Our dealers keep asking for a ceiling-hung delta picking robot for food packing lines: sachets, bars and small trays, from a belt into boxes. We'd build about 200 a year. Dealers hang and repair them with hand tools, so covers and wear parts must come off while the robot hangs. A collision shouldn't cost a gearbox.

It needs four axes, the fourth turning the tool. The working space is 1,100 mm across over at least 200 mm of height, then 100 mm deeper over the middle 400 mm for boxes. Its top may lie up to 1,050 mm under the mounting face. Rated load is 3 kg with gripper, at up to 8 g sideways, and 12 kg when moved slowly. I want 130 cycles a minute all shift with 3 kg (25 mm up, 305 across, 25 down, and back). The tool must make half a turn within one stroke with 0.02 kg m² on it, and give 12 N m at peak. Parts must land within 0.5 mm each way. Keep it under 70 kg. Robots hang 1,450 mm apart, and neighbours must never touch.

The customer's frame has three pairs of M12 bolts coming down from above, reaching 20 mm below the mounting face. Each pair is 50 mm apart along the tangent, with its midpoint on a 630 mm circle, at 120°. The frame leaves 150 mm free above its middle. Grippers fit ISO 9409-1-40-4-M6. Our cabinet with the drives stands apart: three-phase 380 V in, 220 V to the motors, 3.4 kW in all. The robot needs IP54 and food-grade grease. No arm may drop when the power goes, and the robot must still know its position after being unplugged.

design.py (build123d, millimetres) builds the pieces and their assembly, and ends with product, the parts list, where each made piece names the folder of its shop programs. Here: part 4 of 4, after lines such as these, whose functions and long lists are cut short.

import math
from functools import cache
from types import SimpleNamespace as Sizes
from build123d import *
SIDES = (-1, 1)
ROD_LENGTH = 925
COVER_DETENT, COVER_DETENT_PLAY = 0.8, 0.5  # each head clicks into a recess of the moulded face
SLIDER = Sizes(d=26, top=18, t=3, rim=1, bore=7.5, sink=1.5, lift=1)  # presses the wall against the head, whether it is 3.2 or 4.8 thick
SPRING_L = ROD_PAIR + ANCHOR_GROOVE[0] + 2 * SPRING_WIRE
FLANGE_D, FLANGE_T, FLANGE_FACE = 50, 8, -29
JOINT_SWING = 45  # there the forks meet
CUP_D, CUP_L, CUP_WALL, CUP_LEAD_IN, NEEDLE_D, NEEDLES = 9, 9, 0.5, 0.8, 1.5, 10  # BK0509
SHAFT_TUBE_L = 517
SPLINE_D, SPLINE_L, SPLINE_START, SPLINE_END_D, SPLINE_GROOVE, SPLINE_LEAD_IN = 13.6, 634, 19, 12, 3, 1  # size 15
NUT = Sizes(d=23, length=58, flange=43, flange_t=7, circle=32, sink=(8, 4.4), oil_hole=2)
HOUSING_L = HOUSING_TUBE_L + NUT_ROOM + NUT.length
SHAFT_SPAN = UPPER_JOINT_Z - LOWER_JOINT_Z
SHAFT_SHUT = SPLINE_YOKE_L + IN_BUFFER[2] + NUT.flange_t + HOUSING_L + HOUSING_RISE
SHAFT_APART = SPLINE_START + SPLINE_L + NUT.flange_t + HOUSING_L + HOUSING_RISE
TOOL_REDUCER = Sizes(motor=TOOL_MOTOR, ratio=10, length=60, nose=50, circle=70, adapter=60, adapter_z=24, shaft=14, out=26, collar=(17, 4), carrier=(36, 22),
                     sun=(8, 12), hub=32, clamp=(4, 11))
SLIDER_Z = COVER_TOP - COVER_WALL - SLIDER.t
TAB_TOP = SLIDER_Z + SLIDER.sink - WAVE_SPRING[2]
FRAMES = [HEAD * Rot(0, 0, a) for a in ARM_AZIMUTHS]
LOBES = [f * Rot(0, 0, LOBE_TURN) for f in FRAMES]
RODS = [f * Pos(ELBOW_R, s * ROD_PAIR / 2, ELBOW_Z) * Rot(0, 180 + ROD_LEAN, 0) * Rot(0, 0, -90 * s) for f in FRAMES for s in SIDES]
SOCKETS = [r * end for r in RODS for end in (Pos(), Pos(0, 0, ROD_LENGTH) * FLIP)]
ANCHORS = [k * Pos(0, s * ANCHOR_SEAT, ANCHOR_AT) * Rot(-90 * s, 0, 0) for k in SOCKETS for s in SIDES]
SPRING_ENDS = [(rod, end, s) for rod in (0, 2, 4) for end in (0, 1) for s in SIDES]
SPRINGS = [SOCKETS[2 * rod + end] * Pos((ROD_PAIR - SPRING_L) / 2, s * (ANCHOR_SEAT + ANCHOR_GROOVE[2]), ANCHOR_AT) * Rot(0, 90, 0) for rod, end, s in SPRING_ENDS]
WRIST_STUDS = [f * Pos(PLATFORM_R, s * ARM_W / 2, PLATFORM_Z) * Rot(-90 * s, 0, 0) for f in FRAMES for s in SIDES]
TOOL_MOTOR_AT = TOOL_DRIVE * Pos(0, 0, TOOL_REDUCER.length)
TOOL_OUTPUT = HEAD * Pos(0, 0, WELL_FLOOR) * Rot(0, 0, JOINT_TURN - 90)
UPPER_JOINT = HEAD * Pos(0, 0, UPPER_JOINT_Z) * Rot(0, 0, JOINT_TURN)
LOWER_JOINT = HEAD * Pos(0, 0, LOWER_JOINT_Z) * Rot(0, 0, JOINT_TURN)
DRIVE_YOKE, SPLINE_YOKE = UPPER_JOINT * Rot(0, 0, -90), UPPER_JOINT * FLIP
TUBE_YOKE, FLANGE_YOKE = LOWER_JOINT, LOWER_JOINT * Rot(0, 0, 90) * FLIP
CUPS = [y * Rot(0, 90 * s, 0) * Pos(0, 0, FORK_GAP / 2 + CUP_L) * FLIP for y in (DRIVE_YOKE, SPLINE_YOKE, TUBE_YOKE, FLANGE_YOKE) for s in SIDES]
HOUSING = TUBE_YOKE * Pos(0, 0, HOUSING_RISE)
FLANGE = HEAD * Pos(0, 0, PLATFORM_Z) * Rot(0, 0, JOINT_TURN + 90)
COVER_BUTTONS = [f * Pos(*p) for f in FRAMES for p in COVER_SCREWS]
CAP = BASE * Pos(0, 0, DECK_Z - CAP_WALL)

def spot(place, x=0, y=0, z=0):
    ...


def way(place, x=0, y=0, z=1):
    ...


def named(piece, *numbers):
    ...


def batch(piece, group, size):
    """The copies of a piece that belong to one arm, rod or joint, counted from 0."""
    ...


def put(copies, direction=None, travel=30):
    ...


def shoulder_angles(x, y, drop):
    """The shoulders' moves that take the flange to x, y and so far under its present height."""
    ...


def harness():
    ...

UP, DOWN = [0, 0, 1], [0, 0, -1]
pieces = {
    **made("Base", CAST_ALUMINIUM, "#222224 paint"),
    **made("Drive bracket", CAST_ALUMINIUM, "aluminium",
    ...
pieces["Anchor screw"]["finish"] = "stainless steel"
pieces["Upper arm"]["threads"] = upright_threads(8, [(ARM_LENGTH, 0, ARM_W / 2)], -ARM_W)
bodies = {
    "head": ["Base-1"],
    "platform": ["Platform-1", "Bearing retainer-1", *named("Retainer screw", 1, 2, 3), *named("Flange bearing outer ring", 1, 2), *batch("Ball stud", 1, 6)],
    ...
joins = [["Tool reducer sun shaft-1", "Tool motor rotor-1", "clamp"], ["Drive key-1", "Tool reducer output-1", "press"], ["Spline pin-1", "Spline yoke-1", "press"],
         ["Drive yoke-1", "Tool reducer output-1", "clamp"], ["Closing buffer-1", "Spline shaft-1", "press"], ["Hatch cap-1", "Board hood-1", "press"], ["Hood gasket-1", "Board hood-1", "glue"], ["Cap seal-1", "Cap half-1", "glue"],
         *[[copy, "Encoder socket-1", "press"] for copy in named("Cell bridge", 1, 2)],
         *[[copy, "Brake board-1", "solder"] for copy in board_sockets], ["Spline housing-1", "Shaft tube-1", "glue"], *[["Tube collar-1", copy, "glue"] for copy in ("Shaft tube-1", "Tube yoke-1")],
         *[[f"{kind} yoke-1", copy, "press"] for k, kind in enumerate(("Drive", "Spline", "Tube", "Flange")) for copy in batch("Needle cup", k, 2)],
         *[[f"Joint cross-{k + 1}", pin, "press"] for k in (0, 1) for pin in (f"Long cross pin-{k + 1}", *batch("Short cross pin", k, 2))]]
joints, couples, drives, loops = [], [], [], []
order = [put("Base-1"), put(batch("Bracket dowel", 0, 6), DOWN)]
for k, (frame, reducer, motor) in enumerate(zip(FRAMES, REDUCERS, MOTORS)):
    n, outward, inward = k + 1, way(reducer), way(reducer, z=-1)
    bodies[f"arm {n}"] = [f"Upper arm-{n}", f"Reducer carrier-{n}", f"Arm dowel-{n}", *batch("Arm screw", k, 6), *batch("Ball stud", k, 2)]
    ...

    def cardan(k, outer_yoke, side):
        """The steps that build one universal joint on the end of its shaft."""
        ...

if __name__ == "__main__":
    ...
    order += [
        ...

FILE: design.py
        put(batch("Guard post", 0, 3), DOWN), put(batch("Cable clip", 1, 3), DOWN), put("Shaft guard-1", DOWN, SPLINE_L + 100), put(batch("Guard washer", 0, 3), DOWN), put(batch("Guard screw", 0, 3), DOWN),
        {"group": "lower shaft", "steps": [
            put("Shaft tube-1"), put("Spline housing-1", UP, 40), put("Tube collar-1", DOWN), put("Tube yoke-1", DOWN), put("Grease nipple-1", way(HOUSING, 1, 0, 0)),
            put("Tube liner-1", UP, SHAFT_TUBE_L + HOUSING_L), put("Spline nut-1", UP, HOUSING_L), put(batch("Nut screw", 0, 4), UP), *cardan(1, "Flange yoke-1", DOWN)]},
        put("@lower shaft", DOWN, SPLINE_L),
        {"group": "platform", "steps": [
            put("Platform-1"), *[put([f"Flange bearing {side} ring-{n}" for side in ("outer", "inner")], UP, 40) for n in (1, 2)], put("Bearing retainer-1", UP),
            put(named("Retainer screw", 1, 2, 3), UP), put("Tool flange-1", DOWN, 40), *[put(f"Ball stud-{i + 7}", way(p), 20) for i, p in enumerate(WRIST_STUDS)]]},
        put("@platform", DOWN), put("Flange screw-1", DOWN, 60)]

    for k, rod in enumerate(RODS):
        n = k + 1
        bodies[f"rod {n}"] = [f"Rod tube-{n}", *batch("Rod socket", k, 2), *batch("Socket liner", k, 2), *batch("Spring anchor", k, 4), *batch("Anchor sleeve", k, 4),
                              *batch("Anchor screw", k, 4), *batch("Rod spring", k // 2, 0 if k % 2 else 4)]
        joins += [join for i in (2 * k + 1, 2 * k + 2) for join in ([f"Rod socket-{i}", f"Rod tube-{n}", "glue"], [f"Socket liner-{i}", f"Rod socket-{i}", "snap"])]
        joints.append({"name": f"elbow {n}", "type": "ball", "on": f"arm {k // 2 + 1}", "moves": f"rod {n}", "at": spot(rod), "axis": way(rod, -1, 0, 0)})
        if k:
            loops.append({"type": "ball", "between": [f"rod {n}", "platform"], "at": spot(rod, z=ROD_LENGTH), "axis": way(rod, -1, 0, 0)})
        order += [{"group": f"rod {n}", "steps": [
            put(f"Rod tube-{n}"), put(f"Rod socket-{2 * k + 1}", way(rod, z=-1), 40), put(f"Rod socket-{2 * k + 2}", way(rod), 40), put(batch("Socket liner", k, 2), way(rod, 1, 0, 0)),
            *[put(f"{piece}-{i + 1}", way(ANCHORS[i])) for i in range(4 * k, 4 * k + 4) for piece in ("Anchor sleeve", "Spring anchor", "Anchor screw")]]},
            put(f"@rod {n}", way(rod, -1, 0, 0), 15)]

    order += [put(f"Rod spring-{i + 1}", way(SOCKETS[2 * rod + end], 0, s, 0), 10) for i, (rod, end, s) in enumerate(SPRING_ENDS)]
    order += [*[put(batch(piece, 0, 12), UP) for piece in ("Slider spring", "Cover slider", "Cover button", "Cover screw")], put("Top plate-1", UP, 130), put(batch("Plate screw", 0, 6), UP)]
    for k, lobe in enumerate(LOBES):
        n = k + 1
        joins.append([f"Stay grommet-{n}", f"Lobe cover-{n}", "snap"])
        dip = [0, 0, -COVER_DETENT]  # the cover slides on under the buttons' heads, and its sliders then lift it home
        order += [{"group": f"cover {n}", "steps": [put(f"Lobe cover-{n}"), put(f"Right panel-{n}", way(FRAMES[k], 1, 0, 0)), put(f"Left panel-{n % 3 + 1}", way(FRAMES[n % 3], 1, 0, 0)),
                                                    put(f"Stay grommet-{n}", DOWN)]},
                  put(f"@cover {n}") | {"path": [dip, [400 * v for v in way(lobe, 1, 0, 0)]], "aside": {copy: dip for copy in batch("Cover slider", k, 4)}},
                  put(f"Cover stay-{n}", DOWN), put(f"Stay screw-{n}", DOWN)]
    order += [put("Cap gasket-1", UP, 130),
              {"group": "cap", "steps": [put("Cap half-1"), put("Cap seal-1", way(CAP, 0, -1, 0)), put("Cap half-2", way(CAP, 0, -1, 0), 90),
                                         put(batch("Seam screw", 0, 3), way(CAP, 0, -1, 0)), put(batch("Seam nut", 0, 3), way(CAP, 0, 1, 0))]},
              put("@cap", UP, 140), put("Cap ring-1", UP, 140), put(batch("Ring screw", 0, 3), UP)]

    telescope_range = [round(span - SHAFT_SPAN, 1) for span in (SHAFT_SHUT, SHAFT_APART)]
    cardan_range = [side * JOINT_SWING for side in SIDES]
    joints += [
        {"name": "wrist", "type": "ball", "on": "rod 1", "moves": "platform", "at": spot(RODS[0], z=ROD_LENGTH), "axis": way(RODS[0], -1, 0, 0)},
        {"name": "flange bearing", "type": "hinge", "on": "platform", "moves": "flange", "at": spot(FLANGE), "axis": UP},
        {"name": "tool turn", "type": "hinge", "on": "head", "moves": "tool drive", "at": spot(TOOL_OUTPUT), "axis": UP, "range": [-360, 360]},
        {"name": "tool motor", "type": "hinge", "on": "head", "moves": "tool rotor", "at": spot(TOOL_MOTOR_AT), "axis": UP},
        {"name": "upper long pin", "type": "hinge", "on": "tool drive", "moves": "upper cross", "at": spot(UPPER_JOINT), "axis": way(DRIVE_YOKE, 1, 0, 0), "range": cardan_range},
        {"name": "upper short pins", "type": "hinge", "on": "upper cross", "moves": "spline", "at": spot(UPPER_JOINT), "axis": way(SPLINE_YOKE, 1, 0, 0), "range": cardan_range},
        # The telescope is no end stop. With all arms on their upper pins its joints are 672 apart, and it shuts at 660; overrun downward, the spline is drawn out of its nut without force
        # The controller keeps its joints 1210 apart and bent by 36 degrees at most, which holds the whole workspace with the whole nut on the spline
        {"name": "telescope", "type": "slide", "on": "spline", "moves": "shaft tube", "at": spot(HOUSING, z=HOUSING_L - NUT.length / 2), "axis": DOWN, "range": telescope_range, "comes_out": True},
        {"name": "lower short pins", "type": "hinge", "on": "shaft tube", "moves": "lower cross", "at": spot(LOWER_JOINT), "axis": way(TUBE_YOKE, 1, 0, 0), "range": cardan_range}]
    loops += [{"between": ["lower cross", "flange"], "at": spot(cup_at, z=CUP_L / 2), "axis": way(cup_at)} for cup_at in CUPS[-2:]]
    couples.append({"follows": "tool motor", "drive": "tool turn", "ratio": TOOL_REDUCER.ratio, "between": ["Tool reducer sun shaft-1", "Tool reducer output-1"], "unit": True})
    # 0.64 N m at 3000 rpm through 10 to 1; the drive limits the peak to what the reducer bears
    drives.append({"joint": "tool turn", "by": ["Tool motor stator-1", "Tool motor rotor-1"], "rated": 6, "peak": 12, "speed": 1800, "brake": False})

    # The controller, its four drives, their breakers and the two-channel stop circuit stand in a cabinet on 3 x 380 V, 3.4 kW; the cables end at the two sockets in the base.
    # Rails: three drives give 220 V, 5.8 A rated and 16.5 A peak, one gives 220 V, 1.6 A and 5 A; 24 V fused at 2 A for the brakes, through the stop contactor; 5 V 0.2 A for each encoder; a fused 3.6 V cell on the board for the turn counters.
    # Shoulder motors 1 to 3: drives 1 to 3, power socket poles 1 to 9, orange cables 4 x 1.5 mm2, 20 A plugs. Tool motor: drive 4, poles 10 to 12, orange cable 4 x 0.5 mm2, by the power feed-through.
    # Brakes 1 to 3, 0.42 A each: 24 V on pole 13 and a return to each drive's brake relay on poles 14 to 16, grey cable 4 x 0.34 mm2 to the board's J1, then J2 to J4 and grey cables 2 x 0.34 mm2.
    # A brake opens only while contactor and relay are both closed; the board has no switch or supply that could hold it open, and it clamps each coil at 40 V, so that the brake closes in about 20 ms.
    # Encoders 1 to 4: the drives' feedback inputs, encoder socket poles 1 to 32, green shielded cables 4 x 2 x 0.25 mm2, whose pairs are supply, data, cell and the motor's thermal protector.
    # Each protector goes to its drive's temperature input. The red cable brings the cell from the board's J5 to poles 33 (plus) and 34 (minus).
    # On the socket's back, cell bridge 1 joins pole 33 to poles 5, 13, 21 and 29, and cell bridge 2 joins pole 34 to poles 6, 14, 22 and 30: the four cell pairs stay fed with the cabinet's plug off.
    # Earth: the power socket's earth pole, to each motor by the fourth core of its cable and to the base by a wire with a screw of its own.
    # The stop button and the door switch brake the drives, then cut them, open the contactor and the brake relays, and short the windings.
    # For service a key switch and a hold-to-run button on the cabinet's pendant open one brake at a time, from outside the workspace; the shorted windings let that arm sink only slowly.
    cables = harness()

    def go(x, y, drop, turn, seconds):
        return {"move": shoulder_angles(x, y, drop) | {"tool turn": turn}, "seconds": seconds}

    product = {
        "name": "Four-axis delta picking robot, 1100 mm",
        "yearly": 200,
        "pieces": pieces,
        "bodies": bodies,
        "joins": joins,
        "joints": joints,
        "stops": [{"joint": "telescope", "at": telescope_range[0], "between": ["Spline nut-1", "Closing buffer-1"]}],
        "loops": loops,
        "couples": couples,
        "drives": drives,
        "springs": [*[{"copy": f"Rod spring-{i + 1}", "from": [f"rod {rod + 1}", spot(p)], "to": [f"rod {rod + 2}", spot(p, z=SPRING_L)]} for i, (p, (rod, _, _)) in enumerate(zip(SPRINGS, SPRING_ENDS))],
                    *[{"copy": f"Slider spring-{i + 1}", "from": ["head", spot(p, z=TAB_TOP)], "to": ["head", spot(p, z=SLIDER_Z + SLIDER.sink)]} for i, p in enumerate(COVER_BUTTONS)]],
        "cables": cables,
        "tools": [{"on": "Tool flange-1", "at": spot(FLANGE, z=FLANGE_FACE), "payload_kg": 3}],
        "order": order,
        "show": [go(-400, 0, 120, 0, 0.7), go(-400, 0, 240, 0, 0.35), go(-400, 0, 120, 0, 0.35), go(0, 0, 90, 90, 0.4), go(400, 0, 120, 180, 0.4), go(400, 0, 240, 180, 0.35), go(400, 0, 120, 180, 0.35),
                 go(0, 380, 120, 0, 0.6), go(0, 380, 240, 0, 0.35), go(0, 380, 120, 0, 0.35), go(0, -230, 120, -180, 0.6), go(0, -230, 380, -180, 0.5), go(0, -230, 120, -180, 0.4), go(0, 0, 0, 0, 0.5)],
        "carries": [{"on": ["Tool flange-1"], "newtons": 118}],  # 12 kg at most
        "stands": False,
        "mounted": ["Base-1"],
        # The volts are those that reach the motors; the cabinet takes 3 x 380 V
        # IP54 holds for the drives, the plugs and the board; the covers are open underneath
        "spec": {"grams": 60000, "volts": 220, "watts": 3400, "ip": 54, "mates": [["Tool flange-1", "PCD 40"]],
                 "loads": [{"on": "Tool flange-1", "newtons": 235, "way": [1, 0, 0], "at": spot(FLANGE, z=FLANGE_FACE)},  # 3 kg at 8 g
                           {"joint": "tool turn", "newton_metres": 12}]},
    }
